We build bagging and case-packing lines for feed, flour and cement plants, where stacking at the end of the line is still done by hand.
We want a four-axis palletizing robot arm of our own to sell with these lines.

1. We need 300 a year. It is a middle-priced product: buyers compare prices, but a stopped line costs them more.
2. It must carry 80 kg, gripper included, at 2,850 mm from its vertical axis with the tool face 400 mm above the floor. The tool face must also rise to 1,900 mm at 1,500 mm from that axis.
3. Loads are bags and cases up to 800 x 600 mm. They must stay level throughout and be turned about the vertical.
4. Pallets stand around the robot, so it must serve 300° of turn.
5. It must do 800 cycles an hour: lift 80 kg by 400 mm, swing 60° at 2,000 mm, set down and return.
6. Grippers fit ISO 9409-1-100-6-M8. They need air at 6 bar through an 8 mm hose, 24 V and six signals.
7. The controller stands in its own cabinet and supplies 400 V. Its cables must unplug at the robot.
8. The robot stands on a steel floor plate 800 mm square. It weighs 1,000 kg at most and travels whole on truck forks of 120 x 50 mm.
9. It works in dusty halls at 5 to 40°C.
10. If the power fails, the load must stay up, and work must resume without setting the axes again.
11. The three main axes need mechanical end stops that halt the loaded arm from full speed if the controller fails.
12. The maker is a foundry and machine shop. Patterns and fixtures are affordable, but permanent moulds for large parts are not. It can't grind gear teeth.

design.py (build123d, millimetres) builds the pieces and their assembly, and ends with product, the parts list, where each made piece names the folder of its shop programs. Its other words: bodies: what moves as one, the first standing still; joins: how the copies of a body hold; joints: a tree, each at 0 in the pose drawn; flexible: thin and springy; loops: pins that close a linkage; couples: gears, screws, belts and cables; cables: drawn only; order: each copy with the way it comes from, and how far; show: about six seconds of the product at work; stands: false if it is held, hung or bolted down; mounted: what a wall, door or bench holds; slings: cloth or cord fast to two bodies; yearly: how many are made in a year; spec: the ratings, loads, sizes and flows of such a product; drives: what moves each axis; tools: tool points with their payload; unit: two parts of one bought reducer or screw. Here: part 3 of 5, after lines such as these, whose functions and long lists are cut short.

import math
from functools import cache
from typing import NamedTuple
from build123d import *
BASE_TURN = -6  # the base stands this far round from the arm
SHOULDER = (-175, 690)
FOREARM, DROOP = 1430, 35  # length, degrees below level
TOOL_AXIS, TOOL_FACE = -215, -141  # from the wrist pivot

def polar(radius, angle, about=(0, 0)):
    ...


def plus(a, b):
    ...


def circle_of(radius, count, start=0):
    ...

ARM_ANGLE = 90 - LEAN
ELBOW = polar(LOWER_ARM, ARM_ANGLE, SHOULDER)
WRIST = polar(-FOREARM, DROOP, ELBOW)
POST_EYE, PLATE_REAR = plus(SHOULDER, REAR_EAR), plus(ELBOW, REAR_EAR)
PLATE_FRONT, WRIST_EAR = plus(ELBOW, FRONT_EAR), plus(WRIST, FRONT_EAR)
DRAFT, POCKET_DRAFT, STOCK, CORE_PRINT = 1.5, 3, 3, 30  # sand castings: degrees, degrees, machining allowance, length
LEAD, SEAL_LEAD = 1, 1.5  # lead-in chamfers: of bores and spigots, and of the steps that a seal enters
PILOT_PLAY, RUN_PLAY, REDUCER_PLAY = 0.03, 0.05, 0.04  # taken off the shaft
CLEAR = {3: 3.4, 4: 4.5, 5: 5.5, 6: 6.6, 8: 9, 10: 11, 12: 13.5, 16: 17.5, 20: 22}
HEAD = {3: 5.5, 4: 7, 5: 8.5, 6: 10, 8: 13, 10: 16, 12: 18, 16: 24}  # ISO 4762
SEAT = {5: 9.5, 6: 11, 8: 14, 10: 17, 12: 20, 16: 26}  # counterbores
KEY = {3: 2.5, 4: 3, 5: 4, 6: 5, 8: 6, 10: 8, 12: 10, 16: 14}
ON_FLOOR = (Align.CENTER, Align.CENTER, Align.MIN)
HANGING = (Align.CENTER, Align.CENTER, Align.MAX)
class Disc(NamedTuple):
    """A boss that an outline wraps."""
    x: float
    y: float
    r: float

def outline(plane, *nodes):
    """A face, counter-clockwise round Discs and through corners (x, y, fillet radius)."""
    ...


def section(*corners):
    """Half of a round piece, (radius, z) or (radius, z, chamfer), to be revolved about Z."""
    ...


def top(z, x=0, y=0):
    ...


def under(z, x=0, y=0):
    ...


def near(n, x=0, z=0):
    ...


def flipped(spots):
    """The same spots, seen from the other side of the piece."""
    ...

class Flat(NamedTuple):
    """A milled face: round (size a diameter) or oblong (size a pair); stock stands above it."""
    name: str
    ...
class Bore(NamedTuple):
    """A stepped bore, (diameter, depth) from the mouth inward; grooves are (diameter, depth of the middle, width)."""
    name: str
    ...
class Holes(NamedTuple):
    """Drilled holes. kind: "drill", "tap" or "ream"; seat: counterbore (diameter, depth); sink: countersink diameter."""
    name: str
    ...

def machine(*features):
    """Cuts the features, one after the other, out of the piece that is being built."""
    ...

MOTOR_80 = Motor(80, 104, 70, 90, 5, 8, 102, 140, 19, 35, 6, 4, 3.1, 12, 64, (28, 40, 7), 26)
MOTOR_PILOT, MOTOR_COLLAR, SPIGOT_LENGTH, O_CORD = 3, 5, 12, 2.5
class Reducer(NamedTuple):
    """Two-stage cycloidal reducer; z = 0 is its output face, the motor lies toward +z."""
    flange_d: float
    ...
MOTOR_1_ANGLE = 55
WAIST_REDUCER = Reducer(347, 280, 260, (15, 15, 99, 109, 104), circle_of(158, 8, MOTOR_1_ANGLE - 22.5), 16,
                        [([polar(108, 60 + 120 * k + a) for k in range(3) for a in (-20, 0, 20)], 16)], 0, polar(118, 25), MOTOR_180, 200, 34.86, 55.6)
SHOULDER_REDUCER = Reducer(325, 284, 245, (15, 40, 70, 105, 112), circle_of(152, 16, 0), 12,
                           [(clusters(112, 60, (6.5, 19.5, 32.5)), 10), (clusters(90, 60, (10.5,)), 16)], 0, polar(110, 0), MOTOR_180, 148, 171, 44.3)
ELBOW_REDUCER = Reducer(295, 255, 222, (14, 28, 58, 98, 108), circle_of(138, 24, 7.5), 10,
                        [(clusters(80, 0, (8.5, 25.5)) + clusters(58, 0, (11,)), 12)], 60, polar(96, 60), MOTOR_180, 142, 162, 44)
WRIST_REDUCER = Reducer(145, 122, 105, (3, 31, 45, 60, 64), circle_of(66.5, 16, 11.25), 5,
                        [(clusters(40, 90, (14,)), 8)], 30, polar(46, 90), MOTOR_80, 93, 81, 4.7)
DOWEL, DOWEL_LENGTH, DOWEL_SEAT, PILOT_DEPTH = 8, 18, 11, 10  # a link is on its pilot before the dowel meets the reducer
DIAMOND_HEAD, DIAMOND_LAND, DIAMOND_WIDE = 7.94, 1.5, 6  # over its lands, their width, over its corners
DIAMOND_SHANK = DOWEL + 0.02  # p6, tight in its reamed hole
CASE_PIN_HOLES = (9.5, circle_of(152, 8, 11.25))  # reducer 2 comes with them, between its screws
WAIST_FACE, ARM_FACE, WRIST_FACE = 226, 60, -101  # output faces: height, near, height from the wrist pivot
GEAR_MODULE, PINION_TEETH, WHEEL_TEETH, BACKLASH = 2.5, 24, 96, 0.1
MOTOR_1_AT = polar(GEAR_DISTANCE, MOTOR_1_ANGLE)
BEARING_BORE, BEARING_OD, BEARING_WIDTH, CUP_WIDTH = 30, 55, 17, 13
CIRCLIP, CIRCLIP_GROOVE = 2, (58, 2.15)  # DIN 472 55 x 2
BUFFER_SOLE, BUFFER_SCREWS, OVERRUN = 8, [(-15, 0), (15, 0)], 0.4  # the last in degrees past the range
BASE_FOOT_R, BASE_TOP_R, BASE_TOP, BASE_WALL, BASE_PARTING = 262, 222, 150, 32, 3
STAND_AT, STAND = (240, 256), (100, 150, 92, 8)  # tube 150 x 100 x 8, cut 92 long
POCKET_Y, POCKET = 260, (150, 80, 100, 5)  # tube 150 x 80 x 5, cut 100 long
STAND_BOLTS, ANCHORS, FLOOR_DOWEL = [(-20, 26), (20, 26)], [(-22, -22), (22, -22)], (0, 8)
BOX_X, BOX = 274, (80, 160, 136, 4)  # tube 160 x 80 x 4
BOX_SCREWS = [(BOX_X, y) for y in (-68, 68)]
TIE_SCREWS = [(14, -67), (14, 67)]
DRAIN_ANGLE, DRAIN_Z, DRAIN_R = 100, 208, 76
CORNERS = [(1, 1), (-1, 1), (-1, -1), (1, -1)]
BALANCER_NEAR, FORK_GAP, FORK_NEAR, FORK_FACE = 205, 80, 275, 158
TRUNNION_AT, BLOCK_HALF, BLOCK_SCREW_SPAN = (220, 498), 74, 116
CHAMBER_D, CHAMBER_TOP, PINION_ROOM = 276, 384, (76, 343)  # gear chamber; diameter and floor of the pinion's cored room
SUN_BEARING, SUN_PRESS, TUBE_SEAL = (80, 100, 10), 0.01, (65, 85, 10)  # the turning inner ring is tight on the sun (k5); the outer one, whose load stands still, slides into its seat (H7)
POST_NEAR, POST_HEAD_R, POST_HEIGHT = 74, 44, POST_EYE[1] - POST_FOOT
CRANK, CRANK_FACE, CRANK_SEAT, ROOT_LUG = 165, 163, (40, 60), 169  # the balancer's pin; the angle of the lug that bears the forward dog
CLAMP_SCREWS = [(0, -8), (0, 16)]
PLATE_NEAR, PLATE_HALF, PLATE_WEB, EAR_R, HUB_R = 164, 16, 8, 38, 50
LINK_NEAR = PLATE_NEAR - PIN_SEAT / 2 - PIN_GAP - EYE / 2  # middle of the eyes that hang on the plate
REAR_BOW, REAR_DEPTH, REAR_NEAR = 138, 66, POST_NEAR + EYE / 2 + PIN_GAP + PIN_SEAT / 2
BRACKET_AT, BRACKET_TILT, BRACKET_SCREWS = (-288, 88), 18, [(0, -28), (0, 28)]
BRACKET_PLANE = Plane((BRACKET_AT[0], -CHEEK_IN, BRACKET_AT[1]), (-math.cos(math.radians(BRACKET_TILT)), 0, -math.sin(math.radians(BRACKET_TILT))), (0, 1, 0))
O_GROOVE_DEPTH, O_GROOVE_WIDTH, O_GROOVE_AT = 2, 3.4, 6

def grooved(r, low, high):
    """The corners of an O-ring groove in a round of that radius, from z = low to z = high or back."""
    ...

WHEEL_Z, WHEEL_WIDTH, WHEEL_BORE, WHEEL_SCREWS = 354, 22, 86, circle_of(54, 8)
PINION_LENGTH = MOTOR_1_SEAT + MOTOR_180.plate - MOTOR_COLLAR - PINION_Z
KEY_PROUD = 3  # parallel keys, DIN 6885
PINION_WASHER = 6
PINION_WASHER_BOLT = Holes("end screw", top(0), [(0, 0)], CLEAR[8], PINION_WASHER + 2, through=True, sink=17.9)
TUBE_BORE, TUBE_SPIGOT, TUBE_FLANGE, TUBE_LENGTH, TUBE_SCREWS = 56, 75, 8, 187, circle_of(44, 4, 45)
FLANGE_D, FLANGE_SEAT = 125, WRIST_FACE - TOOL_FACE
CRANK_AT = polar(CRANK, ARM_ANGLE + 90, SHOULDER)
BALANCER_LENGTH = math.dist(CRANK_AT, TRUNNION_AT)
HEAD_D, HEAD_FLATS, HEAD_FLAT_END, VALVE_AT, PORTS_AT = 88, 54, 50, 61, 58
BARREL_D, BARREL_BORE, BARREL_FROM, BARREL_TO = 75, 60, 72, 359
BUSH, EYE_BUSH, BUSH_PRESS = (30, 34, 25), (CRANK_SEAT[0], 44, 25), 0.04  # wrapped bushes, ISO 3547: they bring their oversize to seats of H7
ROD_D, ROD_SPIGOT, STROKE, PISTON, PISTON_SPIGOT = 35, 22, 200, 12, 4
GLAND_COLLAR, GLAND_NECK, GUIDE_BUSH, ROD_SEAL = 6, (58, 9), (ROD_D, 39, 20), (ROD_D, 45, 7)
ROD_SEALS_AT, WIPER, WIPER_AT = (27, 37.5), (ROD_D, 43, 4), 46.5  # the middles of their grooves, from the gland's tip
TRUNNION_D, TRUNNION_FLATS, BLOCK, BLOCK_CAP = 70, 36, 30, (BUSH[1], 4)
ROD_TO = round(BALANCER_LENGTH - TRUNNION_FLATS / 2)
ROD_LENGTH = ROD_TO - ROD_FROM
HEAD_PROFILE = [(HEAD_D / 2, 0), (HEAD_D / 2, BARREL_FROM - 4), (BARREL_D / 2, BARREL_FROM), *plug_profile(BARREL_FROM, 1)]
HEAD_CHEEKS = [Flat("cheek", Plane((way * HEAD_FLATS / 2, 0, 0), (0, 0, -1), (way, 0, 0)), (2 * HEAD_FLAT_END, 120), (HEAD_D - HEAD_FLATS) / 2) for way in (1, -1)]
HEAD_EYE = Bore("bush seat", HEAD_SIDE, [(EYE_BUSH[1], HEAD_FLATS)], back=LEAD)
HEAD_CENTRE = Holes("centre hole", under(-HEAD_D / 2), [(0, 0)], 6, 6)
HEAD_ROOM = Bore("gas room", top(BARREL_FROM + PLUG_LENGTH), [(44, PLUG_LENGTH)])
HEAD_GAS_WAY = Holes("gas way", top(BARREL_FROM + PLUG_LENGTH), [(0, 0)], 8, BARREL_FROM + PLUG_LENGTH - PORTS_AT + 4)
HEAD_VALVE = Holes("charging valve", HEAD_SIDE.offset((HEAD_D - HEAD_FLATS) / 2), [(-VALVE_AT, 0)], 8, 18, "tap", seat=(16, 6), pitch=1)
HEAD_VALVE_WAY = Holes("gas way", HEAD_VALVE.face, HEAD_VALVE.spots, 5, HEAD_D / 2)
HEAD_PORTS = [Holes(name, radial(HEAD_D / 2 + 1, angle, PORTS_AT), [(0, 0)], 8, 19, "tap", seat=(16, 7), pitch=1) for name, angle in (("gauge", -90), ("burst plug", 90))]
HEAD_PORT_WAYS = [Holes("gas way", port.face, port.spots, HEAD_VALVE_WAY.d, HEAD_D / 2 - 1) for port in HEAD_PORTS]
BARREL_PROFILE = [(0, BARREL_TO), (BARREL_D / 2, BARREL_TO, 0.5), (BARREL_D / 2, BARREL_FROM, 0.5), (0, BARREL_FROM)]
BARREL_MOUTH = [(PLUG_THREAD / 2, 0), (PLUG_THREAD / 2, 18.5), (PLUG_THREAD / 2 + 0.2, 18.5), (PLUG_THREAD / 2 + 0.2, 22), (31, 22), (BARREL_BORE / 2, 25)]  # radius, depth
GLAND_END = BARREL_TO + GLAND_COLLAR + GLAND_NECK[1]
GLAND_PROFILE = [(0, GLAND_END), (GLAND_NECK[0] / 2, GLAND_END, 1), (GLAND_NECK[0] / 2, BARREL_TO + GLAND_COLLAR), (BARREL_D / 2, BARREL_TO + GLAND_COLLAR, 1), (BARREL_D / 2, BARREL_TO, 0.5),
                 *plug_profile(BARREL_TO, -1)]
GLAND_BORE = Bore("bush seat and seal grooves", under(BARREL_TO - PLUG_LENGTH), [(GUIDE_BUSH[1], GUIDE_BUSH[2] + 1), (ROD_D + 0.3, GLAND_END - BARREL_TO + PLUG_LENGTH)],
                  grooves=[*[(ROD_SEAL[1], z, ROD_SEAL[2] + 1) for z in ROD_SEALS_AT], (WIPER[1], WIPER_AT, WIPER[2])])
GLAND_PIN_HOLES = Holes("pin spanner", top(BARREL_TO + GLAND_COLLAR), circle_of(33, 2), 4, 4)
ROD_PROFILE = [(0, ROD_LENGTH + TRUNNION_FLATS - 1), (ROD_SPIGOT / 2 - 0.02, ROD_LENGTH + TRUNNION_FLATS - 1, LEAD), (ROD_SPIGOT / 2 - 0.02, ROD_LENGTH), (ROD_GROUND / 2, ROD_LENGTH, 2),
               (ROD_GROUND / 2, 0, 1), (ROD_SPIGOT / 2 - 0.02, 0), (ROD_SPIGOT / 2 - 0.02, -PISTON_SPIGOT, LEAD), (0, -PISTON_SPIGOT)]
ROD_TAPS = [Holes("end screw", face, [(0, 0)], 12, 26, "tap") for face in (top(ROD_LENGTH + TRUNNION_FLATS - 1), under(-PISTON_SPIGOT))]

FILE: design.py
PISTON_PROFILE = [(0, PISTON), (BARREL_BORE / 2 - 0.06, PISTON, 1.5), (BARREL_BORE / 2 - 0.06, 0, 1.5), (0, 0)]
PISTON_SOCKET = Bore("rod's spigot", top(PISTON), [(ROD_SPIGOT, PISTON_SPIGOT + 1)], lead=0.5)
PISTON_HOLES = [Holes("screw", under(0), [(0, 0)], CLEAR[12], PISTON, through=True), Holes("gas ways", under(0), circle_of(24, 4), 6, PISTON, through=True)]
TRUNNION_HALF, TRUNNION_JOURNAL = FORK_GAP / 2 - 0.5, BUSH[0] - 0.04  # f7
TRUNNION_PROFILE = [(0, FORK_GAP / 2 + BUSH[2]), (TRUNNION_JOURNAL / 2, FORK_GAP / 2 + BUSH[2], LEAD), (TRUNNION_JOURNAL / 2, TRUNNION_HALF), (TRUNNION_D / 2 - 0.5, TRUNNION_HALF, 1)]
TRUNNION_PROFILE += [(c[0], -c[1], *c[2:]) for c in TRUNNION_PROFILE[::-1]]
TRUNNION_FACES = [Flat("flat", Plane((way * TRUNNION_FLATS / 2, 0, 0), (0, 0, 1), (way, 0, 0)), (FORK_GAP + 24, TRUNNION_D + 4), (TRUNNION_D - TRUNNION_FLATS) / 2) for way in (1, -1)]
TRUNNION_BORE = Bore("rod's spigot", TRUNNION_FACES[1].face, [(ROD_SPIGOT, TRUNNION_FLATS)])
ROD_WASHER_PROFILE = [(0, 8), (19.5, 8, 1), (19.5, 0, 0.5), (0, 0)]
ROD_WASHER_BOLT = Holes("screw", top(8), [(0, 0)], CLEAR[12], 8, through=True)
CRANK_COLLAR = (78, 10)
THRUST_WASHER = BALANCER_NEAR - HEAD_FLATS / 2 - CRANK_FACE - CRANK_COLLAR[1] - 0.3
THRUST_WASHER_PROFILE = [(0, THRUST_WASHER), (30, THRUST_WASHER, 0.5), (30, 0, 0.5), (0, 0)]
THRUST_WASHER_BORE = Bore("bore", top(THRUST_WASHER), [(EYE_BUSH[0] + 0.2, THRUST_WASHER)], lead=0.5)
# The pin is pressed into the arm, and an M16 screw from behind draws its collar (z = 0) onto the boss with 100 kN. Collar and fit share the strut's 920 N m, so neither opens.
CRANK_PIN, CRANK_PIN_END = BALANCER_NEAR + HEAD_FLATS / 2 + 0.5 - CRANK_FACE, 2 - CRANK_SEAT[1]
CRANK_JOURNAL, CRANK_SHANK = EYE_BUSH[0] - 0.04, CRANK_SEAT[0] + 0.05  # f7; s6
CRANK_PIN_PROFILE = [(0, CRANK_PIN), (CRANK_JOURNAL / 2, CRANK_PIN, LEAD), (CRANK_JOURNAL / 2, CRANK_COLLAR[1]), (CRANK_COLLAR[0] / 2, CRANK_COLLAR[1], LEAD), (CRANK_COLLAR[0] / 2, 0, 0.5),
                     (CRANK_SHANK / 2, 0), (CRANK_SHANK / 2, CRANK_PIN_END, LEAD), (0, CRANK_PIN_END)]
CRANK_PIN_TAPS = [Holes("cap screw", top(CRANK_PIN), [(0, 0)], 12, 28, "tap"), Holes("draw screw", under(CRANK_PIN_END), [(0, 0)], 16, 30, "tap")]
CRANK_CAP = 17
CRANK_CAP_PROFILE = [(0, CRANK_CAP), (25, CRANK_CAP, 2), (25, 0, 0.5), (0, 0)]
CRANK_CAP_BOLT = Holes("screw", top(CRANK_CAP), [(0, 0)], CLEAR[12], CRANK_CAP, through=True, seat=(22, 12))
BLOCK_BACK = FORK_FACE - TRUNNION_AT[0]
BLOCK_SIDE = [(BLOCK_BACK, -BLOCK_HALF, 0), (-8, -BLOCK_HALF, 0), (-8, -42, 11), Disc(4, 0, 30), (-8, 42, 11), (-8, BLOCK_HALF, 5), (BLOCK_BACK, BLOCK_HALF, 0)]
BLOCK_BORE = Bore("bush seat", top(BLOCK / 2), [(BUSH[1], BLOCK)])
BLOCK_BOLTS = Holes("screws", Plane((-7, 0, 0), (0, 1, 0), (1, 0, 0)), [(way * BLOCK_SCREW_SPAN / 2, 0) for way in (-1, 1)], CLEAR[12], -7 - BLOCK_BACK, through=True, seat=(SEAT[12], 14))


def make_balancer_head():
    with BuildPart() as head:
        revolve(section((0, 0), *HEAD_PROFILE), Axis.Z)
        with BuildSketch(Plane.XZ):
            Circle(HEAD_D / 2)
            Rectangle(HEAD_D, HEAD_D, align=(Align.MIN, Align.MAX), mode=Mode.INTERSECT)
        revolve(axis=Axis.Z)
        machine(*HEAD_CHEEKS, HEAD_EYE, HEAD_CENTRE, HEAD_ROOM, HEAD_GAS_WAY, HEAD_VALVE_WAY, HEAD_VALVE, *HEAD_PORT_WAYS, *HEAD_PORTS)
    return head.part


def make_balancer_barrel():
    with BuildPart() as barrel:
        revolve(section(*BARREL_PROFILE), Axis.Z)
        revolve(section((0, BARREL_FROM), *[(r, BARREL_FROM + s) for r, s in BARREL_MOUTH], *[(r, BARREL_TO - s) for r, s in BARREL_MOUTH[::-1]], (0, BARREL_TO)), Axis.Z, mode=Mode.SUBTRACT)
    return barrel.part


def make_balancer_gland():
    with BuildPart() as gland:
        revolve(section(*GLAND_PROFILE), Axis.Z)
        machine(GLAND_BORE, GLAND_PIN_HOLES)
    return gland.part


def make_balancer_rod():
    with BuildPart() as rod:
        revolve(section(*ROD_PROFILE), Axis.Z)
        machine(*ROD_TAPS)
    return rod.part


def make_balancer_piston():
    with BuildPart() as piston:
        revolve(section(*PISTON_PROFILE), Axis.Z)
        machine(PISTON_SOCKET, *PISTON_HOLES)
    return piston.part


def make_trunnion():
    with BuildPart() as trunnion:
        revolve(section(*TRUNNION_PROFILE), Axis.Z)
        machine(*TRUNNION_FACES, TRUNNION_BORE)
    return trunnion.part


def make_rod_washer():
    with BuildPart() as washer:
        revolve(section(*ROD_WASHER_PROFILE), Axis.Z)
        machine(ROD_WASHER_BOLT)
    return washer.part


def make_thrust_washer():
    with BuildPart() as washer:
        revolve(section(*THRUST_WASHER_PROFILE), Axis.Z)
        machine(THRUST_WASHER_BORE)
    return washer.part


def make_balancer_pin():
    with BuildPart() as pin:
        revolve(section(*CRANK_PIN_PROFILE), Axis.Z)
        machine(*CRANK_PIN_TAPS)
    return pin.part


def make_balancer_cap():
    with BuildPart() as cap:
        revolve(section(*CRANK_CAP_PROFILE), Axis.Z)
        machine(CRANK_CAP_BOLT)
    return cap.part


def make_bearing_block():
    with BuildPart() as block:
        extrude(outline(Plane.XY, *BLOCK_SIDE), BLOCK / 2, both=True)
        machine(BLOCK_BORE, BLOCK_BOLTS)
    return block.part

# ---------------------------------------------------------------- fork pockets, connector box, brackets
STAND_HOLES = [Holes("bolts", under(0), flipped(STAND_BOLTS), CLEAR[12], STAND[3], through=True), Holes("anchors", under(0), flipped(ANCHORS), CLEAR[20], STAND[3], through=True)]


class Socket(NamedTuple):
    """A heavy-duty connector's panel housing with a pin insert: its length, its place on the box, and its pins."""
    long: float
    at: tuple
    columns: int
    rows: int
    pin: float

    @property
    def cut(self):
        return self.long - 27, 35

    @property
    def screws(self):
        return [(u * (self.long / 2 - 5), v * 16) for u, v in CORNERS]


# Sizes 10B and 16B, far enough apart for the locking levers of both plugs
SOCKETS, SOCKET_WIDE = {"Power": Socket(93, (-14, 34), 6, 2, 4), "Signal": Socket(113, (-14, 100), 12, 6, 1.6)}, 43
BOX_REAR = Plane((BOX[0] / 2, 0, 0), (0, 1, 0), (1, 0, 0))
AIR_INLET_AT, EARTH_AT = (52, 26), (52, 58)
BOX_HOLES = [Holes("socket screws", BOX_REAR, [plus(s.at, p) for s in SOCKETS.values() for p in s.screws], 4, BOX[3], "tap", True),
             Holes("air inlet", BOX_REAR, [AIR_INLET_AT], 14, BOX[3], "tap", True, pitch=1.5), Holes("earth screw", BOX_REAR, [EARTH_AT], 6, BOX[3], "tap", True)]
LID, EARTH_WASHER, EARTH_LUG, EARTH_NUT = 3, 0.7, 1, 5.2
BOARD, BOARD_SCREWS, STANDOFF = (62, 112, 1.6), [(u * 26, v * 51) for u, v in CORNERS], 10
TIE_BAR, TIE_SLOT, TIE_SLOTS = 3, (3, 7), [(5, y) for y in (-42, -28, -14, 2, 24, 50)]  # welded into the box, which it holds down; the harness is tied to it
TIE_BAR_END = [(-1, 58, 2), (-28, 58, 2), (-28, BOX[1] / 2 - BOX[3], 0), (28, BOX[1] / 2 - BOX[3], 0), (28, 58, 2), (23, 58, 2)]
TIE_BAR_SIDE = [(x, -y, r) for x, y, r in TIE_BAR_END] + TIE_BAR_END[::-1]
TIE_BAR_BOLTS = Holes("screws", top(TIE_BAR), TIE_SCREWS, CLEAR[6], TIE_BAR, through=True)
TIE_BAR_WAYS = TIE_BAR_BOLTS._replace(name="lid screws", spots=[(0, y) for _, y in BOX_SCREWS])
BOARD_OUTLET, CELL_AT, CELL_PEGS = (-12, 28), (12, 10), [(6, -2.75), (-6, -49.2)]  # holder for one AA cell
LID_HOLES = [(CLEAR[6], TIE_BAR_WAYS.spots), (CLEAR[3], BOARD_SCREWS)]
CLAMP_PLATE, SLEEVE_D, THIN_SLEEVE_D, SLEEVE_AT, BAND = 4, 46, 32, -33, (12, 0.8)
CLAMP_PLATE_SIDE = [(-104, -68, 4), (-28, -68, 4), (-28, -22, 4), (13, -22, 4), (13, 28, 4), (-44, 28, 4), (-52, 10, 4), (-104, 10, 4)]
BANDS_AT = (-88, -45)
BAND_R, BAND_SLOT = SLEEVE_D / 2 + 0.4, (BAND[0] + 1, 4)
BAND_SLOTS = [(x, SLEEVE_AT + way * (BAND_R + BAND_SLOT[1] / 2)) for x in BANDS_AT for way in (-1, 1)]
CLAMP_PLATE_BOLTS = Holes("screws", top(CLAMP_PLATE), CLAMP_SCREWS, CLEAR[6], CLAMP_PLATE, through=True)
BRACKET, BRACKET_WIDE, BRACKET_FROM, BRACKET_TO, BRACKET_LEG, BRACKET_BEND = 3, 80, -10, 46, 52, 3
BRACKET_TIES, FITTINGS = [(26, -30), (26, 30)], [(20, 32, 14.5), (-18, 32, 16.5)]  # y, z and hole of the air and the signal fitting


def square_tube(plane, wide, high, wall):
    with BuildSketch(plane) as tube:
        RectangleRounded(wide, high, 2 * wall)
        RectangleRounded(wide - 2 * wall, high - 2 * wall, wall, mode=Mode.SUBTRACT)
    return tube.sketch


def make_pocket_stand():
    wide, high, long, wall = STAND
    with BuildPart() as stand:
        extrude(square_tube(near(0, 0, high / 2), wide, high, wall), long / 2, both=True)
        machine(*STAND_HOLES)
    return stand.part


def make_fork_pocket():
    wide, high, long, wall = POCKET
    with BuildPart() as pocket:
        extrude(square_tube(Plane.YZ.shift_origin((0, 0, high / 2)), wide, high, wall), long / 2, both=True)
    return pocket.part


def make_connector_box():
    deep, wide, high, wall = BOX
    with BuildPart() as box:
        extrude(square_tube(Plane.XY, deep, wide, wall), high)
        with BuildSketch(BOX_REAR):
            for socket in SOCKETS.values():
                with Locations(socket.at):
                    RectangleRounded(*socket.cut, 3.5)
        extrude(amount=-wall, mode=Mode.SUBTRACT)
        machine(*BOX_HOLES)
    return box.part


def make_box_lid():
    with BuildPart() as lid:
        with BuildSketch():
            RectangleRounded(BOX[0], BOX[1], 2 * BOX[3])
            for d, spots in LID_HOLES:
                with Locations(*spots):
                    Circle(d / 2, mode=Mode.SUBTRACT)
        extrude(amount=LID)
    return lid.part


def make_tie_bar():
    with BuildPart() as bar:
        extrude(outline(Plane.XY, *TIE_BAR_SIDE), TIE_BAR)
        with BuildSketch():
            with Locations(*TIE_SLOTS):
                Rectangle(*TIE_SLOT)
        extrude(amount=TIE_BAR, mode=Mode.SUBTRACT)
        machine(TIE_BAR_BOLTS, TIE_BAR_WAYS)
    return bar.part


def make_battery_board():
    with BuildPart() as board:
        with BuildSketch():
            Rectangle(*BOARD[:2])
            with Locations(*BOARD_SCREWS):
                Circle(1.6, mode=Mode.SUBTRACT)
            with Locations(CELL_AT), Locations(*CELL_PEGS):
                Circle(1.3, mode=Mode.SUBTRACT)
        extrude(amount=BOARD[2])
    return board.part


def make_clamp_plate():
    with BuildPart() as plate:
        extrude(outline(Plane.XY, *CLAMP_PLATE_SIDE), CLAMP_PLATE)
        with BuildSketch():
            with Locations(*BAND_SLOTS):
                Rectangle(*BAND_SLOT)
        extrude(amount=CLAMP_PLATE, mode=Mode.SUBTRACT)
        machine(CLAMP_PLATE_BOLTS)
    return plate.part


def make_tool_line_bracket():
    inner = BRACKET_TO - BRACKET
    with BuildPart() as bracket:
        side = outline(Plane.XZ, (BRACKET_FROM, 0, 0), (BRACKET_TO, 0, BRACKET_BEND + BRACKET), (BRACKET_TO, BRACKET_LEG, 0), (inner, BRACKET_LEG, 0), (inner, BRACKET, BRACKET_BEND), (BRACKET_FROM, BRACKET, 0))
        extrude(side, BRACKET_WIDE / 2, both=True)
        with Locations(*BRACKET_SCREWS):
            Hole(CLEAR[6] / 2)
        with Locations(*BRACKET_TIES):
            Hole(4.5)
        for y, z, d in FITTINGS:
            with Locations(Plane((BRACKET_TO, y, z), z_dir=(1, 0, 0))):
                Hole(d / 2, BRACKET + 1)
    return bracket.part


# ---------------------------------------------------------------- bought: fasteners, bearings, seals
def hexagon(across_flats, z):
    with BuildSketch(top(z)) as sketch:
        RegularPolygon(across_flats / 2, 6, major_radius=False)
    return sketch.sketch


@cache
def make_cap_screw(m, length):
    """ISO 4762."""
    with BuildPart() as screw:
        revolve(section((0, m), (HEAD[m] / 2, m, m / 10), (HEAD[m] / 2, 0), (m / 2, 0), (m / 2, -length, m / 10), (0, -length)), Axis.Z)
        extrude(hexagon(KEY[m], m), -0.55 * m, mode=Mode.SUBTRACT)
    return screw.part


def make_hexagon_bolt():
    """ISO 4017 M12 x 35."""
    with BuildPart() as bolt:
        revolve(section((0, 0), (6, 0), (6, -35, 1.2), (0, -35)), Axis.Z)
        extrude(hexagon(18, 0), 7.5)
    return bolt.part


@cache
def make_sunk_screw(m, length):
    """ISO 10642."""
    with BuildPart() as screw:
        revolve(section((0, 0), (1.12 * m, 0), (m / 2, -0.62 * m), (m / 2, -length, m / 10), (0, -length)), Axis.Z)
        extrude(hexagon(KEY[m] - m / 5, 0), -0.4 * m, mode=Mode.SUBTRACT)
    return screw.part


@cache
def make_ring(bore, outside, length):
    """A bush, shim, sleeve or bearing ring, standing on z = 0."""
    with BuildPart() as ring:
        Cylinder(outside / 2, length, align=ON_FLOOR)
        Hole(bore / 2)
    return ring.part


def make_bush(bore, outside, length):
    return make_ring(bore, outside + BUSH_PRESS, length)


def make_dowel():
    with BuildPart() as dowel:
        revolve(section((0, 0), (DOWEL / 2, 0, DOWEL / 10), (DOWEL / 2, DOWEL_LENGTH, DOWEL / 10), (0, DOWEL_LENGTH)), Axis.Z)
    return dowel.part


def make_diamond_pin():
    """Its lands look along y."""
    r, land = DIAMOND_HEAD / 2, DIAMOND_LAND / 2
    flank = [(land, -math.sqrt(r ** 2 - land ** 2)), (DIAMOND_WIDE / 2, 0), (land, math.sqrt(r ** 2 - land ** 2))]
    with BuildPart() as pin:
        revolve(section((0, 0), (DIAMOND_SHANK / 2, 0, DOWEL / 10), (DIAMOND_SHANK / 2, DOWEL_SEAT), (r, DOWEL_SEAT), (r, DOWEL_LENGTH, DOWEL / 10), (0, DOWEL_LENGTH)), Axis.Z)
        with BuildSketch(top(DOWEL_SEAT)):
            with PolarLocations(0, 2):
                Polygon((land, -DOWEL), (DOWEL, -DOWEL), (DOWEL, DOWEL), (land, DOWEL), *flank[::-1], align=None)
        extrude(amount=DOWEL_LENGTH - DOWEL_SEAT, mode=Mode.SUBTRACT)
    return pin.part


SET_SCREW = 25


def make_set_screw():
    """ISO 4026 M8."""
    with BuildPart() as screw:
        revolve(section((0, 0), (4, 0), (4, -SET_SCREW, 0.6), (0, -SET_SCREW)), Axis.Z)
        extrude(hexagon(4, 0), -5, mode=Mode.SUBTRACT)
    return screw.part


def buffer_bolts(b):
    return Holes("screws", top(b.high), BUFFER_SCREWS, CLEAR[6], b.high, through=True, seat=(SEAT[6], b.high - BUFFER_SOLE))


def make_buffer(b):
    """A polyurethane block cast on a steel sole, on which its screws bear."""
    with BuildPart() as block:
        with BuildSketch():
            RectangleRounded(b.long, b.wide, 3)
        extrude(amount=b.high)
        fillet(block.edges().group_by(Axis.Z)[-1], 2)
        machine(buffer_bolts(b))
    return block.part


@cache
def make_o_ring(groove_d):
    with BuildPart() as ring:
        Torus((groove_d + O_CORD) / 2, O_CORD / 2)
    return ring.part


@cache
def make_shaft_seal(shaft, outside, width):
    """DIN 3760 A; z = 0 is its air side."""
    r, room = shaft / 2, (outside - shaft) / 2
    case = [(0.93, 0), (1, 0.1), (1, 0.9), (0.93, 1), (0.76, 1), (0.72, 0.95), (0.72, 0.28)]
    lip = [(0.3, 0.28), (0.25, 0.42), (0.4, 0.6), (0.4, 0.85), (0.23, 0.95), (0, 0.72), (0.2, 0.28), (0.22, 0)]
    with BuildPart() as seal:
        revolve(section(*[(r + a * room, b * width) for a, b in case], *[(r + a * width, b * width) for a, b in lip]), Axis.Z)
    return seal.part


def make_rod_seal():
    r, outer, high = ROD_SEAL[0] / 2, ROD_SEAL[1] / 2, ROD_SEAL[2]
    with BuildPart() as seal:
        revolve(section((r + 0.3, 0), (outer - 0.3, 0), (outer + 0.4, 0.8 * high), (outer - 0.6, high), (outer - 1.5, high), (r + 2.5, 0.55 * high), (r + 1.5, high), (r + 0.6, high), (r - 0.4, 0.8 * high)), Axis.Z)
    return seal.part


def make_block_cap():
    """DIN 443; z = 0 on its closed end."""
    with BuildPart() as cap:
        Cylinder((BLOCK_CAP[0] + BUSH_PRESS) / 2, BLOCK_CAP[1], align=HANGING)
        with Locations((0, 0, -1)):
            Cylinder(BLOCK_CAP[0] / 2 - 1, BLOCK_CAP[1], align=HANGING, mode=Mode.SUBTRACT)
    return cap.part


def make_rod_wiper():
    r, outer, high = WIPER[0] / 2, WIPER[1] / 2, WIPER[2]
    with BuildPart() as wiper:
        revolve(section((r + 0.6, 0), (outer, 0), (outer, high), (r + 1.6, high), (r + 1.6, high - 1.2), (r + 0.4, high), (r - 0.3, high)), Axis.Z)
    return wiper.part


CUP_RACE, CONE_RACE, ROLLER = (22.4, 26), (17.6, 20.2), 4.9  # radii at the narrow and the wide end


def make_bearing_cup():
    with BuildPart() as cup:
        revolve(section((CUP_RACE[0], 0), (BEARING_OD / 2, 0, 0.8), (BEARING_OD / 2, CUP_WIDTH), (CUP_RACE[1], CUP_WIDTH)), Axis.Z)
    return cup.part


def make_bearing_cone():
    """The inner ring with its rollers; its back lies at z = BEARING_WIDTH."""
    lean = math.degrees(math.atan((CUP_RACE[1] - CUP_RACE[0]) / CUP_WIDTH)) - 1.5
    with BuildPart() as cone:
        revolve(section((BEARING_BORE / 2, 0), (CONE_RACE[0] + 1, 0), (CONE_RACE[0] + 1, 2), (CONE_RACE[0] + 0.6, 2), (CONE_RACE[1] + 0.9, 14), (22.5, 14), (22.5, BEARING_WIDTH), (BEARING_BORE / 2, BEARING_WIDTH, 0.8)), Axis.Z)
        with Locations(*[Rot(0, 0, 20 * k) * Pos(21.94, 0, 7.8) * Rot(0, lean, 0) for k in range(18)]):
            Cone(ROLLER / 2 - 0.14, ROLLER / 2 + 0.14, 10.6)
    return cone.part


def make_circlip():
    """DIN 472."""
    outer = CIRCLIP_GROOVE[0] / 2
    with BuildPart() as clip:
        with BuildSketch():
            Circle(outer)
            with Locations((0, -0.6)):
                Circle(outer - 5.2, mode=Mode.SUBTRACT)
            Rectangle(8, 2 * outer, align=(Align.CENTER, Align.MAX), mode=Mode.SUBTRACT)
            with Locations((-6.5, -25), (6.5, -25)):
                Circle(1.1, mode=Mode.SUBTRACT)
        extrude(amount=CIRCLIP)
    return clip.part


def make_grease_nipple():
    """DIN 71412 A, M8 x 1."""
    with BuildPart() as nipple:
        revolve(section((0, -5.5), (4, -5.5, 0.5), (4, 0), (2.4, 3), (2.4, 6), (3.25, 7.2), (3.25, 8), (1.6, 10), (0, 10)), Axis.Z)
        extrude(hexagon(9, 0), 3)
    return nipple.part


def make_screw_plug():
    """DIN 906, M12 x 1.5 taper."""
    with BuildPart() as plug:
        revolve(section((0, -10), (6, -10, 0.8), (6, 0), (0, 0)), Axis.Z)
        extrude(hexagon(6, 0), -5, mode=Mode.SUBTRACT)
    return plug.part


def make_charging_valve():
    with BuildPart() as valve:
        revolve(section((0, -9), (4, -9, 0.5), (4, 0), (7, 0), (7, 7, 1), (0, 7)), Axis.Z)
        extrude(hexagon(5, 7), -4, mode=Mode.SUBTRACT)
    return valve.part


def make_gauge():
    with BuildPart() as gauge:
        revolve(section((0, -9), (4, -9, 0.5), (4, 0), (7.5, 0), (7.5, 12, 0.5), (6.5, 12), (6.5, 11), (0, 11)), Axis.Z)
    return gauge.part


def make_burst_plug():
    with BuildPart() as plug:
        revolve(section((0, -9), (4, -9, 0.5), (4, 0), (7, 0), (7, 5), (0, 5)), Axis.Z)
        extrude(hexagon(12, 5), 5)
    return plug.part


GAITER_CLIP = (GLAND_NECK[0] + 4, GLAND_NECK[0] + 5.6, 7)  # drawn up into the cloth


def make_gaiter():
    """Coated cloth in ten folds, from the gland's neck to the rod's shoulder; its elastic cuffs are under size, and the folds stack over the one on the rod."""
    start, end, folds = GLAND_END, ROD_TO - 1, 10
    wave = [(35 - 5 * (k % 2), start + 2 + (end - start - 3) * k / (2 * folds)) for k in range(2 * folds + 1)]
    neck, cuff = GLAND_NECK[0] / 2 - 0.3, ROD_D / 2 - 0.3
    inside = [(neck, start - GLAND_NECK[1] + 0.5), (neck, start + 0.5), *[(r - 0.7, z) for r, z in wave], (cuff + 2.5, end - 0.7), (cuff + 2.5, end - 7), (cuff, end - 7)]
    outside = [(neck + 2.5, start - GLAND_NECK[1] + 0.5), (neck + 2.5, start - 0.5), *wave, (34, end), (cuff, end)]
    with BuildPart() as gaiter:
        revolve(section(*outside, *inside[::-1]), Axis.Z)
    return gaiter.part


# ---------------------------------------------------------------- bought: servo motors, inside
def motor_rooms(m):
    """Stator radius, and z of: front bearing's end, winding's end, rear bearing's end, brake's end."""
    return 0.44 * m.frame, m.flange + 2, 0.68 * m.body, 0.68 * m.body + m.flange, m.body - 4


class Plug(NamedTuple):
    thread: float
    pitch: float
    rise: float  # of its cable above the motor's side


PLUGS, PLUG_TAIL = {46: Plug(40, 1.5, 34), 26: Plug(23, 1, 22), 16: Plug(12, 1, 22)}, 1.9  # by diameter: power plugs are M40 or M23 and encoder plugs M12, so that they can't be crossed


def motor_sockets(m):
    """Power and encoder socket on the motor's +x side: where each stands, its plug's diameter."""
    return [(Plane((m.frame / 2 - 2, 13, 0.86 * m.body), (0, 0, -1), (1, 0, 0)), m.plug),
            (Plane((0.36 * m.frame, -0.1 * m.frame, (m.body + m.length) / 2), (0, 0, -1), (1, 0, 0)).offset(0.14 * m.frame - 2), 16)]


def motor_body(m, z, grown=0):
    """The square with cut corners that the stator's case has."""
    side, slant = m.frame - 4 + 2 * grown, m.pcd - HEAD[m.screw] - 3 + 2 * grown
    with BuildSketch(top(z)) as body:
        Rectangle(side, side)
        Rectangle(slant, slant, rotation=45, mode=Mode.INTERSECT)
    return body.sketch


@cache
def make_motor_housing(m):
    stator, front, winding, rear, brake = motor_rooms(m)
    with BuildPart() as housing:
        with BuildSketch():
            Rectangle(m.frame, m.frame)
            Circle(m.corner / 2, mode=Mode.INTERSECT)
            with Locations(*circle_of(m.pcd / 2, 4, 45)):
                Circle(CLEAR[m.screw] / 2, mode=Mode.SUBTRACT)
        extrude(amount=m.flange)
        Cylinder((m.pilot - PILOT_PLAY) / 2, MOTOR_PILOT, align=HANGING)
        extrude(motor_body(m, m.flange), m.body - m.flange)
        with BuildSketch(top(m.body)):
            RectangleRounded(0.72 * m.frame, 0.72 * m.frame, 0.2 * m.frame)
        extrude(amount=m.length - m.body)
        fillet(housing.edges().group_by(Axis.Z)[-1], 0.04 * m.frame)
        for face, d in motor_sockets(m):
            with Locations(face.offset(10)):
                Cylinder(PLUGS[d].thread / 2, 10 + 0.14 * m.frame, align=HANGING)
        journal, race = m.shaft / 2 + 2.5, m.shaft + 1
        revolve(section((0, -MOTOR_PILOT), (journal + 0.5, -MOTOR_PILOT), (journal + 0.5, 2), (race, 2), (race, front), (stator, front), (stator, winding), (race, winding), (race, rear), (0.38 * m.frame, rear),
                        (0.38 * m.frame, brake), (journal, brake), (journal, m.body), (0.3 * m.frame, m.body), (0.3 * m.frame, m.length - 4), (0, m.length - 4)), Axis.Z, mode=Mode.SUBTRACT)
    return housing.part


@cache
def make_motor_stator(m):
    """Twelve teeth between two winding heads."""
    stator, front, winding, *_ = motor_rooms(m)
    head = 0.14 * (winding - front)
    with BuildPart() as core:
        revolve(section((0.64 * stator, front + 2, 2), (0.9 * stator, front + 2, 2), (0.9 * stator, front + head), (stator, front + head), (stator, winding - head), (0.9 * stator, winding - head),
                        (0.9 * stator, winding - 2, 2), (0.64 * stator, winding - 2, 2), (0.64 * stator, winding - head), (0.58 * stator, winding - head), (0.58 * stator, front + head), (0.64 * stator, front + head)), Axis.Z)
        with PolarLocations(0.58 * stator, 12):
            Box(0.1 * stator, 0.06 * stator, 3 * m.length, mode=Mode.SUBTRACT)
    return core.part


@cache
def make_motor_rotor(m):
    stator, front, winding, rear, brake = motor_rooms(m)
    head, journal, drum = 0.14 * (winding - front), m.shaft / 2 + 2.48, 0.58 * stator - 0.6
    with BuildPart() as rotor:
        revolve(section((0, -m.shaft_length), (m.shaft / 2, -m.shaft_length, 0.8), (m.shaft / 2, -MOTOR_COLLAR), (journal, -MOTOR_COLLAR), (journal, front), (journal + 3, front), (journal + 3, front + head), (drum, front + head),
                        (drum, winding - head), (journal + 3, winding - head), (journal + 3, winding), (journal, winding), (journal, rear), (m.shaft / 2 - 2, rear), (m.shaft / 2 - 2, brake), (4.5, brake), (4.5, m.body + 14), (0, m.body + 14)), Axis.Z)
        with BuildSketch(Plane.YZ.shift_origin((0, 0, -m.shaft_length / 2 - 2))):  # the key
            SlotOverall(m.shaft_length - 16, m.key - 0.02, rotation=90)
        extrude(amount=m.shaft / 2 + KEY_PROUD)
        with Locations((0, 0, -m.shaft_length)):
            Cylinder(m.end_screw / 2, 2.5 * m.end_screw, align=ON_FLOOR, mode=Mode.SUBTRACT)
    return rotor.part


def make_motor_bearing(m):
    return make_ball_bearing(m.shaft + 5, 2 * m.shaft + 2, m.flange, 9)


@cache
def make_ball_bearing(bore, outside, width, balls):
    mean, room = (bore + outside) / 4, (outside - bore) / 2
    ball = min(0.6 * room, 0.8 * width)
    with BuildPart() as bearing:
        Cylinder(outside / 2, width, align=ON_FLOOR)
        Hole(mean + 0.35 * ball)
        Cylinder(mean - 0.35 * ball, width, align=ON_FLOOR)
        Hole(bore / 2)
        with Locations((0, 0, width / 2)), PolarLocations(mean, balls, 7):
            Sphere(ball / 2, rotation=(0, 90, 0))
    return bearing.part


SUN_BALL, SUN_BALL_CIRCLE = 5.5, (SUN_BEARING[0] + SUN_BEARING[1]) / 4


def make_sun_bearing_outer():
    _, outside, width = SUN_BEARING
    with BuildPart() as ring:
        add(make_ring(outside - 7, outside, width))
        with Locations((0, 0, width / 2)):
            Torus(SUN_BALL_CIRCLE, SUN_BALL / 2 + 0.02, mode=Mode.SUBTRACT)
    return ring.part


def make_sun_bearing_inner():
    """The inner ring of a 6816, with its balls."""
    bore, _, width = SUN_BEARING
    with BuildPart() as bearing:
        add(make_ring(bore, bore + 6.5, width))
        with Locations((0, 0, width / 2)), PolarLocations(SUN_BALL_CIRCLE, 28):
            Sphere(SUN_BALL / 2, rotation=(0, 90, 0))
    return bearing.part


@cache
def make_motor_brake(m):
    """Magnet body with its coil, armature plate, friction disc and counter plate, on three pillars."""
    *_, rear, brake = motor_rooms(m)
    r, high = 0.38 * m.frame, brake - rear
    with BuildPart() as unit:
        for low, thick, outside in ((0, 0.12, r), (0.13, 0.1, 0.75 * r), (0.24, 0.12, r), (0.38, 0.62, r)):
            with Locations((0, 0, rear + low * high)):
                Cylinder(outside, thick * high + 0.02 * high * (outside < r), align=ON_FLOOR)
        with Locations((0, 0, rear)), PolarLocations(0.88 * r, 3):
            Cylinder(0.06 * r, high, align=ON_FLOOR)
        Hole(m.shaft / 2 - 1.8, 2 * m.length)
    return unit.part


@cache
def make_motor_encoder(m):
    with BuildPart() as encoder:
        revolve(section((4.7, m.body), (22, m.body), (22, m.body + 3), (17.5, m.body + 3), (17.5, m.body + 24, 1.5), (0, m.body + 24), (0, m.body + 15), (4.7, m.body + 15)), Axis.Z)
    return encoder.part


@cache
def make_motor_plug(d):
    """An angled, keyed plug; z = 0 on the motor's side, the cable leaves along +x."""
    with BuildPart() as plug:
        with Locations((0, 0, 2)):
            Cylinder(d / 2, PLUGS[d].rise + d / 2 - 1, align=ON_FLOOR)
        fillet(plug.edges().sort_by(Axis.Z)[-1], d / 5)
        with Locations(Plane((0, 0, PLUGS[d].rise), z_dir=(1, 0, 0))):
            Cylinder(d / 2 - 2, PLUG_TAIL * d, align=ON_FLOOR)
        Cylinder(PLUGS[d].thread / 2, 10, align=ON_FLOOR, mode=Mode.SUBTRACT)
    return plug.part


# ---------------------------------------------------------------- bought: cycloidal reducers, inside
# The discs' throw and all teeth are left out
RING_PINS, SUN_TEETH_R, CASE_1_SEAT = 40, 48, 8


def reducer_zones(r):
    """z of the first main bearing, a bearing's width, a disc's width."""
    return 0.27 * r.stations[4], 0.14 * r.stations[4], 0.17 * r.stations[4]


def crank_sizes(r):
    """Radius of the cranks' circle and of their spur gears, and the gears' z."""
    if r is WAIST_REDUCER:
        return 92, 92 - SUN_TEETH_R - 1, (106, 118)
    return 0.225 * r.output_d, 0.165 * r.output_d - 0.5, (input_screw(r)[1], 0.23 * r.stations[4])


def input_screw(r):
    """Length of the screw that holds the input gear on the motor's shaft, and the z of its head."""
    tip = r.motor_seat + r.motor.plate - r.motor.shaft_length
    length = 10 * round((tip + r.motor.end_screw) / 10 - 0.4)
    return length, tip + 2 * r.motor.end_screw - length


def reducer_bore(r):
    return TUBE_SPIGOT if r is WAIST_REDUCER else r.motor.seal[0] + 4


def make_reducer_case(r):
    nose, front, back, end, _ = r.stations
    first, bearing, disc = reducer_zones(r)
    bore, body = r.output_d / 2 + 0.3, (r.body_d - REDUCER_PLAY) / 2
    with BuildPart() as case:
        nose_side = [(body, nose, 1), (body, front)] if front > nose else []
        revolve(section((bore, nose), *nose_side, (r.flange_d / 2, front, 1), (r.flange_d / 2, back, 0.5), (body, back), *grooved(body, back + 3, back + 3 + O_GROOVE_WIDTH), (body, end, LEAD), (bore, end)), Axis.Z)
        with Locations((0, 0, first + bearing + 1)), PolarLocations(bore, RING_PINS):
            Cylinder(0.013 * r.output_d, 2 * disc, align=ON_FLOOR)
        seat = (SEAT[16], CASE_1_SEAT) if r is WAIST_REDUCER else (0, 0)
        machine(Holes("case screws", under(front), flipped(r.case_holes), CLEAR[r.case_screw], back - front, seat=seat))
        if r is SHOULDER_REDUCER:
            machine(Holes("pin holes", under(front), flipped(CASE_PIN_HOLES[1]), CASE_PIN_HOLES[0], back - front))
    return case.part


def make_reducer_carrier(r):
    first, bearing, disc = reducer_zones(r)
    big, (circle, gear, gear_z) = r.output_d / 2, crank_sizes(r)
    gap = (first + bearing, first + bearing + 2 * disc + 2)
    with BuildPart() as carrier:
        revolve(section((0, 0), (big - REDUCER_PLAY / 2, 0, LEAD), (big - REDUCER_PLAY / 2, first), (0.86 * big, first), (0.86 * big, r.stations[4], 1), (0, r.stations[4])), Axis.Z)
        with Locations((0, 0, gap[0])):
            Cylinder(big, gap[1] - gap[0], align=ON_FLOOR, mode=Mode.SUBTRACT)
            with PolarLocations(0.63 * big, 3, r.crank_angle + 60):
                Cylinder(0.17 * big, gap[1] - gap[0], align=ON_FLOOR)
        Hole(reducer_bore(r) / 2, r.stations[4])
        with PolarLocations(circle, 3, r.crank_angle):
            Hole(0.08 * big, r.stations[4])
            if r is not WAIST_REDUCER:
                Hole(gear + 1.5, gear_z[1] + 1)
        taps = [*r.output_holes, (TUBE_SCREWS, 6)] if r is WAIST_REDUCER else r.output_holes
        machine(*[Holes("output screws", under(0), flipped(spots), m, first - 2) for spots, m in taps], Bore("dowel", under(0), [(DOWEL, 11)], flipped([r.dowel]), lead=0.5))
        if r is WAIST_REDUCER:
            machine(Holes("grease way", under(0), flipped([polar(DRAIN_R, DRAIN_ANGLE)]), 6, gap[0]), Holes("sun's bearing", top(r.stations[4]), [(0, 0)], SUN_BEARING[0] + 0.06, 11))
    return carrier.part


def make_main_bearing(r):
    return make_ball_bearing(0.86 * r.output_d + 0.04, r.output_d + 0.6, reducer_zones(r)[1], 24)


def make_cycloid_disc(r):
    big, lobes = r.output_d / 2, RING_PINS - 1
    with BuildPart() as disc:
        with BuildSketch():
            with BuildLine():
                for k in range(lobes):
                    ThreePointArc(*[polar(big * (0.972 if i == 1 else 0.94), 180 * (2 * k + i) / lobes) for i in range(3)])
            make_face()
            Circle(reducer_bore(r) / 2, mode=Mode.SUBTRACT)
            with PolarLocations(crank_sizes(r)[0], 3, r.crank_angle):
                Circle(0.11 * big, mode=Mode.SUBTRACT)
            with PolarLocations(0.63 * big, 3, r.crank_angle + 60):
                Circle(0.195 * big, mode=Mode.SUBTRACT)
        extrude(amount=reducer_zones(r)[2])
    return disc.part


def make_crankshaft(r):
    first, bearing, disc = reducer_zones(r)
    big, (_, gear, gear_z) = r.output_d / 2, crank_sizes(r)
    with BuildPart() as crank:
        with Locations((0, 0, min(gear_z[0], first))):
            Cylinder(0.08 * big, max(gear_z[1], r.stations[4]) - min(gear_z[0], first), align=ON_FLOOR)
        with Locations((0, 0, first + bearing + 0.5)):
            Cylinder(0.11 * big, 2 * disc + 1, align=ON_FLOOR)
        with Locations((0, 0, gear_z[0])):
            Cylinder(gear, gear_z[1] - gear_z[0], align=ON_FLOOR)
    return crank.part


def make_input_gear(r):
    """Comes with the reducer, bored and keyed for the motor's shaft."""
    m, start = r.motor, input_screw(r)[1]
    end = r.motor_seat + m.plate - MOTOR_COLLAR - 1
    tip, teeth_end = r.motor_seat + m.plate - m.shaft_length, crank_sizes(r)[2][1] + 1
    with BuildPart() as gear:
        revolve(section((CLEAR[m.end_screw] / 2, start), (0.06 * r.output_d, start, 0.5), (0.06 * r.output_d, teeth_end), (0.052 * r.output_d, teeth_end + 2), (0.052 * r.output_d, tip - 12), (m.seal[0] / 2, tip - 5),
                        (m.seal[0] / 2, end, 1.2), (m.shaft / 2 + 0.01, end, 0.5), (m.shaft / 2 + 0.01, tip), (CLEAR[m.end_screw] / 2, tip)), Axis.Z)
        with Locations((0, 0, tip + 3)):
            Box(m.shaft / 2 + KEY_PROUD + 0.2, m.key, m.shaft_length, align=(Align.MIN, Align.CENTER, Align.MIN), mode=Mode.SUBTRACT)
    return gear.part


def make_sun_gear():
    """The hollow input of reducer 1, with a flange for the waist wheel."""
    flange, journal, bore = WHEEL_Z - WAIST_FACE, (SUN_BEARING[0] + SUN_PRESS) / 2, 34.5
    shoulder = CHAMBER_TOP + 2 - WAIST_FACE
    with BuildPart() as sun:
        revolve(section((bore, 94), (journal, 94), (journal, 105), (SUN_TEETH_R, 105), (SUN_TEETH_R, flange - 9), (62, flange - 9), (62, flange), (WHEEL_BORE / 2 - 0.01, flange), (WHEEL_BORE / 2 - 0.01, shoulder, LEAD),
                        (journal, shoulder), (journal, shoulder + SUN_BEARING[2], 0.8), (bore, shoulder + SUN_BEARING[2])), Axis.Z)
        machine(Holes("wheel screws", top(flange), WHEEL_SCREWS, 6, 9))
    return sun.part


# ---------------------------------------------------------------- bought: connectors and cable fittings
def make_panel_socket(s):
    with BuildPart() as socket:
        with BuildSketch():
            RectangleRounded(s.long, SOCKET_WIDE, 4)
            with Locations(*s.screws):
                Circle(CLEAR[4] / 2, mode=Mode.SUBTRACT)
        extrude(amount=4)
        with BuildSketch(top(4)):
            RectangleRounded(s.cut[0] + 7, SOCKET_WIDE, 4)
            RectangleRounded(s.cut[0], s.cut[1] + 1, 2, mode=Mode.SUBTRACT)
        extrude(amount=23)
        with BuildSketch(top(10)):
            RectangleRounded(s.cut[0] - 3, s.cut[1] - 2, 3)
        extrude(amount=-24)
        with Locations((0, 0, 10)), GridLocations((s.cut[0] - 12) / s.columns, 30 / s.rows, s.columns, s.rows):
            Cylinder(s.pin / 2, 10, align=ON_FLOOR)
        with Locations(*[(u * (s.cut[0] / 2 - 8), v * (SOCKET_WIDE / 2 + 1), 18) for u, v in CORNERS]):  # pegs for the plug's locking levers
            Cylinder(3, 3, rotation=(90, 0, 0))
    return socket.part


FITTING_THREAD = 13


def make_bulkhead_fitting(thread, bore):
    """A push-in air fitting or a signal socket; z = 0 is the panel's outside."""
    with BuildPart() as fitting:
        revolve(section((bore / 2, 20), (thread / 2 - 2, 20, 0.5), (thread / 2 - 2, 14), (thread / 2 - 0.5, 14), (thread / 2 - 0.5, 4), (thread / 2, 4), (thread / 2, -FITTING_THREAD, 0.8), (bore / 2, -FITTING_THREAD)), Axis.Z)
        extrude(hexagon(thread + 3, 0), 4)
        Hole(bore / 2)
    return fitting.part


def make_lock_nut(thread):
    with BuildPart() as nut:
        extrude(hexagon(thread + 3, 0), 3)
        Hole(thread / 2)
    return nut.part


def make_earth_nut():
    """ISO 4032 M6."""
    with BuildPart() as nut:
        extrude(hexagon(10, 0), EARTH_NUT)
        Hole(3)
    return nut.part


def make_earth_lug():
    """A ring terminal; its barrel points along +x."""
    with BuildPart() as lug:
        extrude(outline(Plane.XY, Disc(0, 0, 5.5), (11, -2.5, 0), (11, 2.5, 0)), EARTH_LUG)
        with Locations(Plane((10, 0, 2.8), z_dir=(1, 0, 0))):
            Cylinder(2.8, 9, align=ON_FLOOR)
        Hole(3.2)
    return lug.part


def make_standoff():
    with BuildPart() as standoff:
        extrude(hexagon(5.5, 0), STANDOFF)
        Hole(1.5)
    return standoff.part


def make_band_clamp():
    """A worm-drive band round the sleeve and through two slots of the clamp plate; z = 0 on the plate's face."""
    r, (wide, thick) = BAND_R, BAND
    with BuildPart() as band:
        for extra, mode in ((thick, Mode.ADD), (0, Mode.SUBTRACT)):
            extrude(outline(Plane.YZ, (-r - extra, -CLAMP_PLATE - extra, extra), (r + extra, -CLAMP_PLATE - extra, extra), Disc(0, r, r + extra)), wide / 2, both=True, mode=mode)
    return band.part


def make_band_screw():
    """The band's worm and its housing."""
    with BuildPart() as worm:
        with Locations((0, BAND_R + BAND[1] + 6, 13)):
            Box(BAND[0] + 2, 12, 20)
            Cylinder(4, 19, align=ON_FLOOR)
    return worm.part


@cache
def make_p_clip(d):
    """z = 0 under its legs; the screw is at the origin, the bundle runs along x."""
    r, (_, y, z) = d / 2 + 0.3, p_clip_centre(d)
    with BuildPart() as clip:
        with BuildSketch(Plane.YZ):
            with Locations((y, z)):
                Circle(r + 2)
            with Locations((-7, 0)):
                Rectangle(y + 7, 2, align=(Align.MIN, Align.MIN))
            with Locations((y, z)):
                Circle(r, mode=Mode.SUBTRACT)
        extrude(amount=7.5, both=True)
        Hole(3.2, 3)
    return clip.part


def p_clip_centre(d):
    return 0, d / 2 + 8, d / 2 + 2.4


TIE, MOTOR_TIES_AT = (4.8, 1.3), (32, 41)


def make_motor_tie():
    with BuildPart() as tie:
        extrude(motor_body(MOTOR_80, 0, TIE[1]), TIE[0])
        with Locations((MOTOR_80.frame / 2 + 1, -6, TIE[0] / 2)):
            Box(6, 7, 8)
        extrude(motor_body(MOTOR_80, 0), TIE[0], mode=Mode.SUBTRACT)
    return tie.part


def make_press_stud():
    """Cap and socket, closed through the hem."""
    with BuildPart() as stud:
        Cylinder(4.5, 6)
        fillet(stud.edges().filter_by(GeomType.CIRCLE), 2)
    return stud.part


# ---------------------------------------------------------------- where the links stand
def side(at, n=0, angle=0):
    """A frame whose xy is the side view and whose z points to the near side."""
    return Pos(at[0], -n, at[1]) * Rot(90, 0, 0) * Rot(0, 0, angle)


def lifted(z, turn=0):
    return Pos(0, 0, z) * Rot(0, 0, turn)


FLIP, UP, DOWN, NEAR, FAR = Rot(180, 0, 0), (0, 0, 1), (0, 0, -1), (0, -1, 0), (0, 1, 0)
ON_BASE, ON_TURRET, ON_WRIST = Rot(0, 0, BASE_TURN), Location(), Pos(WRIST[0], 0, WRIST[1])
ON_ARM, ON_FOREARM, ON_PLATE = side(SHOULDER, 0, ARM_ANGLE), side(WRIST, 0, DROOP), side(ELBOW, PLATE_NEAR)
ON_POST, ON_FRONT_LINK, ON_REAR_LINK = side(POST_EYE, POST_NEAR), side(WRIST_EAR, LINK_NEAR, DROOP), side(POST_EYE, REAR_NEAR, ARM_ANGLE)
ON_BOX, ON_FLANGE = ON_BASE * Pos(BOX_X, 0, BASE_TOP - STOCK), ON_WRIST * Pos(TOOL_AXIS, 0, TOOL_FACE)
ON_BRACKET = ON_WRIST * BRACKET_PLANE.location
BALANCER_WAY = Vector(TRUNNION_AT[0] - CRANK_AT[0], 0, TRUNNION_AT[1] - CRANK_AT[1]).normalized()
ON_BARREL = Plane((CRANK_AT[0], -BALANCER_NEAR, CRANK_AT[1]), NEAR, BALANCER_WAY).location

ON_TRUNNION = ON_BARREL * lifted(BALANCER_LENGTH)
ON_ROD = ON_TRUNNION * lifted(-TRUNNION_FLATS / 2 - ROD_LENGTH)


class Axle(NamedTuple):
    """One driven axis: its reducer, and the bodies and frames of the reducer's case and carrier."""
    name: str
    size: str
    reducer: Reducer
    case_body: str
    case: Location
    carrier_body: str
    carrier: Location
    motor: Location
    plug_turn: float


def axle(name, size, r, case_body, case, carrier_body, carrier, turn, plug_turn):
    seat = Pos(*MOTOR_1_AT) * case if r is WAIST_REDUCER else case
    return Axle(name, size, r, case_body, case, carrier_body, carrier, seat * lifted(r.motor_seat + r.motor.plate, turn), plug_turn)


AXLE_1 = axle("Waist", "Large", WAIST_REDUCER, "turret", lifted(WAIST_FACE), "base", ON_BASE * lifted(WAIST_FACE), MOTOR_1_ANGLE + 90, 0)
AXLE_2 = axle("Shoulder", "Large", SHOULDER_REDUCER, "turret", side(SHOULDER, ARM_FACE) * FLIP, "lower arm", ON_ARM * lifted(ARM_FACE) * FLIP, 90, 0)
AXLE_3 = axle("Elbow", "Large", ELBOW_REDUCER, "forearm", side(ELBOW, ARM_FACE, DROOP) * FLIP, "lower arm", side(ELBOW, ARM_FACE, ARM_ANGLE) * FLIP, 90, 90)
AXLE_4 = axle("Wrist", "Wrist", WRIST_REDUCER, "wrist", ON_FLANGE * lifted(FLANGE_SEAT), "flange", ON_FLANGE * lifted(FLANGE_SEAT), 90, 0)

# ---------------------------------------------------------------- every copy, in the order of assembly
PLACES, BODIES, JOINS = {}, {"base": []}, []


def xyz(vector):
    return [round(v, 4) for v in Vector(vector)]


def put(piece, body, places, travel, way=1, into=None, join="press"):
    """Sets copies of a piece on a body, and gives the step in which they come in: from their own +z, from their -z (way -1), or from a direction."""
    places = places if isinstance(places, list) else [places]
    names = [f"{piece}-{len(PLACES.get(piece, [])) + k + 1}" for k in range(len(places))]
    PLACES.setdefault(piece, []).extend(places)
    BODIES.setdefault(body, []).extend(names)
    JOINS.extend([name, into, join] for name in names if into)
    return {"put": names, "from": xyz(places[0].z_axis.direction * way if way in (1, -1) else way), "travel": travel}


def last(piece):
    return f"{piece}-{len(PLACES[piece])}"


def unit(*steps):
    """The parts of a bought unit go in as one."""
    return {**steps[0], "put": [name for step in steps for name in step["put"]]}


def group(name, steps, way, travel):
    return [{"group": name, "steps": steps}, {"put": ["@" + name], "from": xyz(way), "travel": travel}]


def screws(m, length, body, frame, holes, kind="Screw", lift=0):
    return put(f"{kind} M{m}x{length}", body, [frame * place for place in holes.places(lift)], length + holes.seat[1] + 5)


def through(face, spots):
    return Holes("", face, spots, 0, 0)


def o_ring(groove_d, body, place):
    return {"put": put(f"O-ring {groove_d:g}", body, place, 0)["put"], "in_place": "opened"}


def dowel(body, place, into):
    return put("Dowel", body, place * lifted(-DOWEL_SEAT), 15, into=into)


def diamond_pin(body, place, into, off):
    """Its lands stand square to off, the way from the pilot or dowel that it works with."""
    return put("Diamond pin", body, place * lifted(-DOWEL_SEAT, math.degrees(math.atan2(off[1], off[0]))), 15, into=into)


def buffers(body, frame, stops):
    seats = [frame * stop.taps.face.location for stop in stops]
    return [step for stop, seat in zip(stops, seats) for step in (put(stop.buffer.name, body, seat, 10), screws(6, 20, body, seat, buffer_bolts(stop.buffer)))]


def stop_pin(name, pin, body, seat):
    steps = [put(name + " stop pin", body, seat, 10), put(name + " buffer", body, seat, pin.depth + pin.high, -1, name + " stop pin-1")]
    return group(name.lower() + " stop pin", steps, seat.z_axis.direction, pin.depth + 5)


def plug_place(a, k):
    return a.motor * motor_sockets(a.reducer.motor)[k][0].location * Rot(0, 0, a.plug_turn)


def reducer(a, way=1):
    r, name = a.reducer, a.name + " reducer"
    first, bearing, disc = reducer_zones(r)
    parts = [put(name + " case", a.case_body, a.case, 140, way),
             put(name + " carrier", a.carrier_body, a.carrier, 0),
             put(name + " main bearing", a.case_body, [a.case * lifted(z) for z in (first, first + bearing + 2 * disc + 2)], 0),
             put(name + " disc", a.carrier_body, [a.carrier * lifted(first + bearing + 0.75 + k * (disc + 0.5), 120 * k) for k in (0, 1)], 0),
             put(name + " crank", a.carrier_body, [a.carrier * Pos(*spot) for spot in circle_of(crank_sizes(r)[0], 3, r.crank_angle)], 0)]
    if r is WAIST_REDUCER:
        parts.append(put(name + " sun", "centre gear", a.case * lifted(0, MOTOR_1_ANGLE), 0))
    return [unit(*parts), o_ring(r.body_d - 2 * O_GROOVE_DEPTH, a.case_body, a.case * lifted(r.stations[2] + 3 + O_GROOVE_WIDTH / 2))]


def case_screws(a, length, kind="Screw"):
    r = a.reducer
    sunk = CASE_1_SEAT if r is WAIST_REDUCER else 0
    return screws(r.case_screw, length, a.case_body, a.case, through(under(r.stations[1] + sunk), flipped(r.case_holes)), kind)


def motor(a, length):
    """Motor, adapter plate and first gear are built on the bench and go in together."""
    r, m, name, body, spinner = a.reducer, a.reducer.motor, a.size + " motor", a.case_body, a.name.lower() + " rotor"
    plate, (_, front, winding, *_) = a.motor * lifted(-m.plate), motor_rooms(m)
    steps = [put(name + " plate", body, plate, 10),
             put(name + " seal", body, plate * lifted(3 - SPIGOT_LENGTH + m.seal[2]) * FLIP, 30, -1, last(name + " plate")),
             o_ring(m.spigot - 2 * O_GROOVE_DEPTH, body, plate * lifted(-O_GROOVE_AT))]
    shaft = a.motor * lifted(0, 180 / PINION_TEETH)
    steps.append(unit(put(name + " housing", body, a.motor, m.shaft_length + 5), put(name + " stator", body, a.motor, 0), put(name + " rotor", spinner, shaft, 0),
                      put(name + " bearing", body, [a.motor * lifted(z) for z in (front - m.flange, winding)], 0), put(name + " brake", body, a.motor, 0), put(name + " encoder", body, a.motor, 0)))
    if r is WAIST_REDUCER:
        pinion = shaft * lifted(-MOTOR_COLLAR - PINION_LENGTH)
        washer = pinion * lifted(-PINION_WASHER) * FLIP
        steps += [put("Waist pinion", spinner, pinion, 80, -1), put("Pinion washer", spinner, washer, 10), screws(8, 35, spinner, washer, PINION_WASHER_BOLT, "Sunk screw")]
    else:
        gear, (long, head) = shaft * lifted(-r.motor_seat - m.plate), input_screw(r)
        steps += [put(a.name + " reducer input gear", spinner, gear, m.shaft_length, -1), screws(m.end_screw, long, spinner, gear, through(under(head), [(0, 0)]))]
    return [*group(a.name.lower() + " motor", steps, a.motor.z_axis.direction, 180), screws(m.screw, length, body, a.motor, through(top(m.flange), circle_of(m.pcd / 2, 4, 45))),
            *[put(f"Motor plug {d}", body, plug_place(a, k), 14) for k, (_, d) in enumerate(motor_sockets(m))]]


TIGHT_FITS = {}  # at each pivot, the pin and the cone at its shoulder


def fits_tightly(pin, piece):
    TIGHT_FITS.setdefault(tuple(xyz(pin.position)), []).append(last(piece))
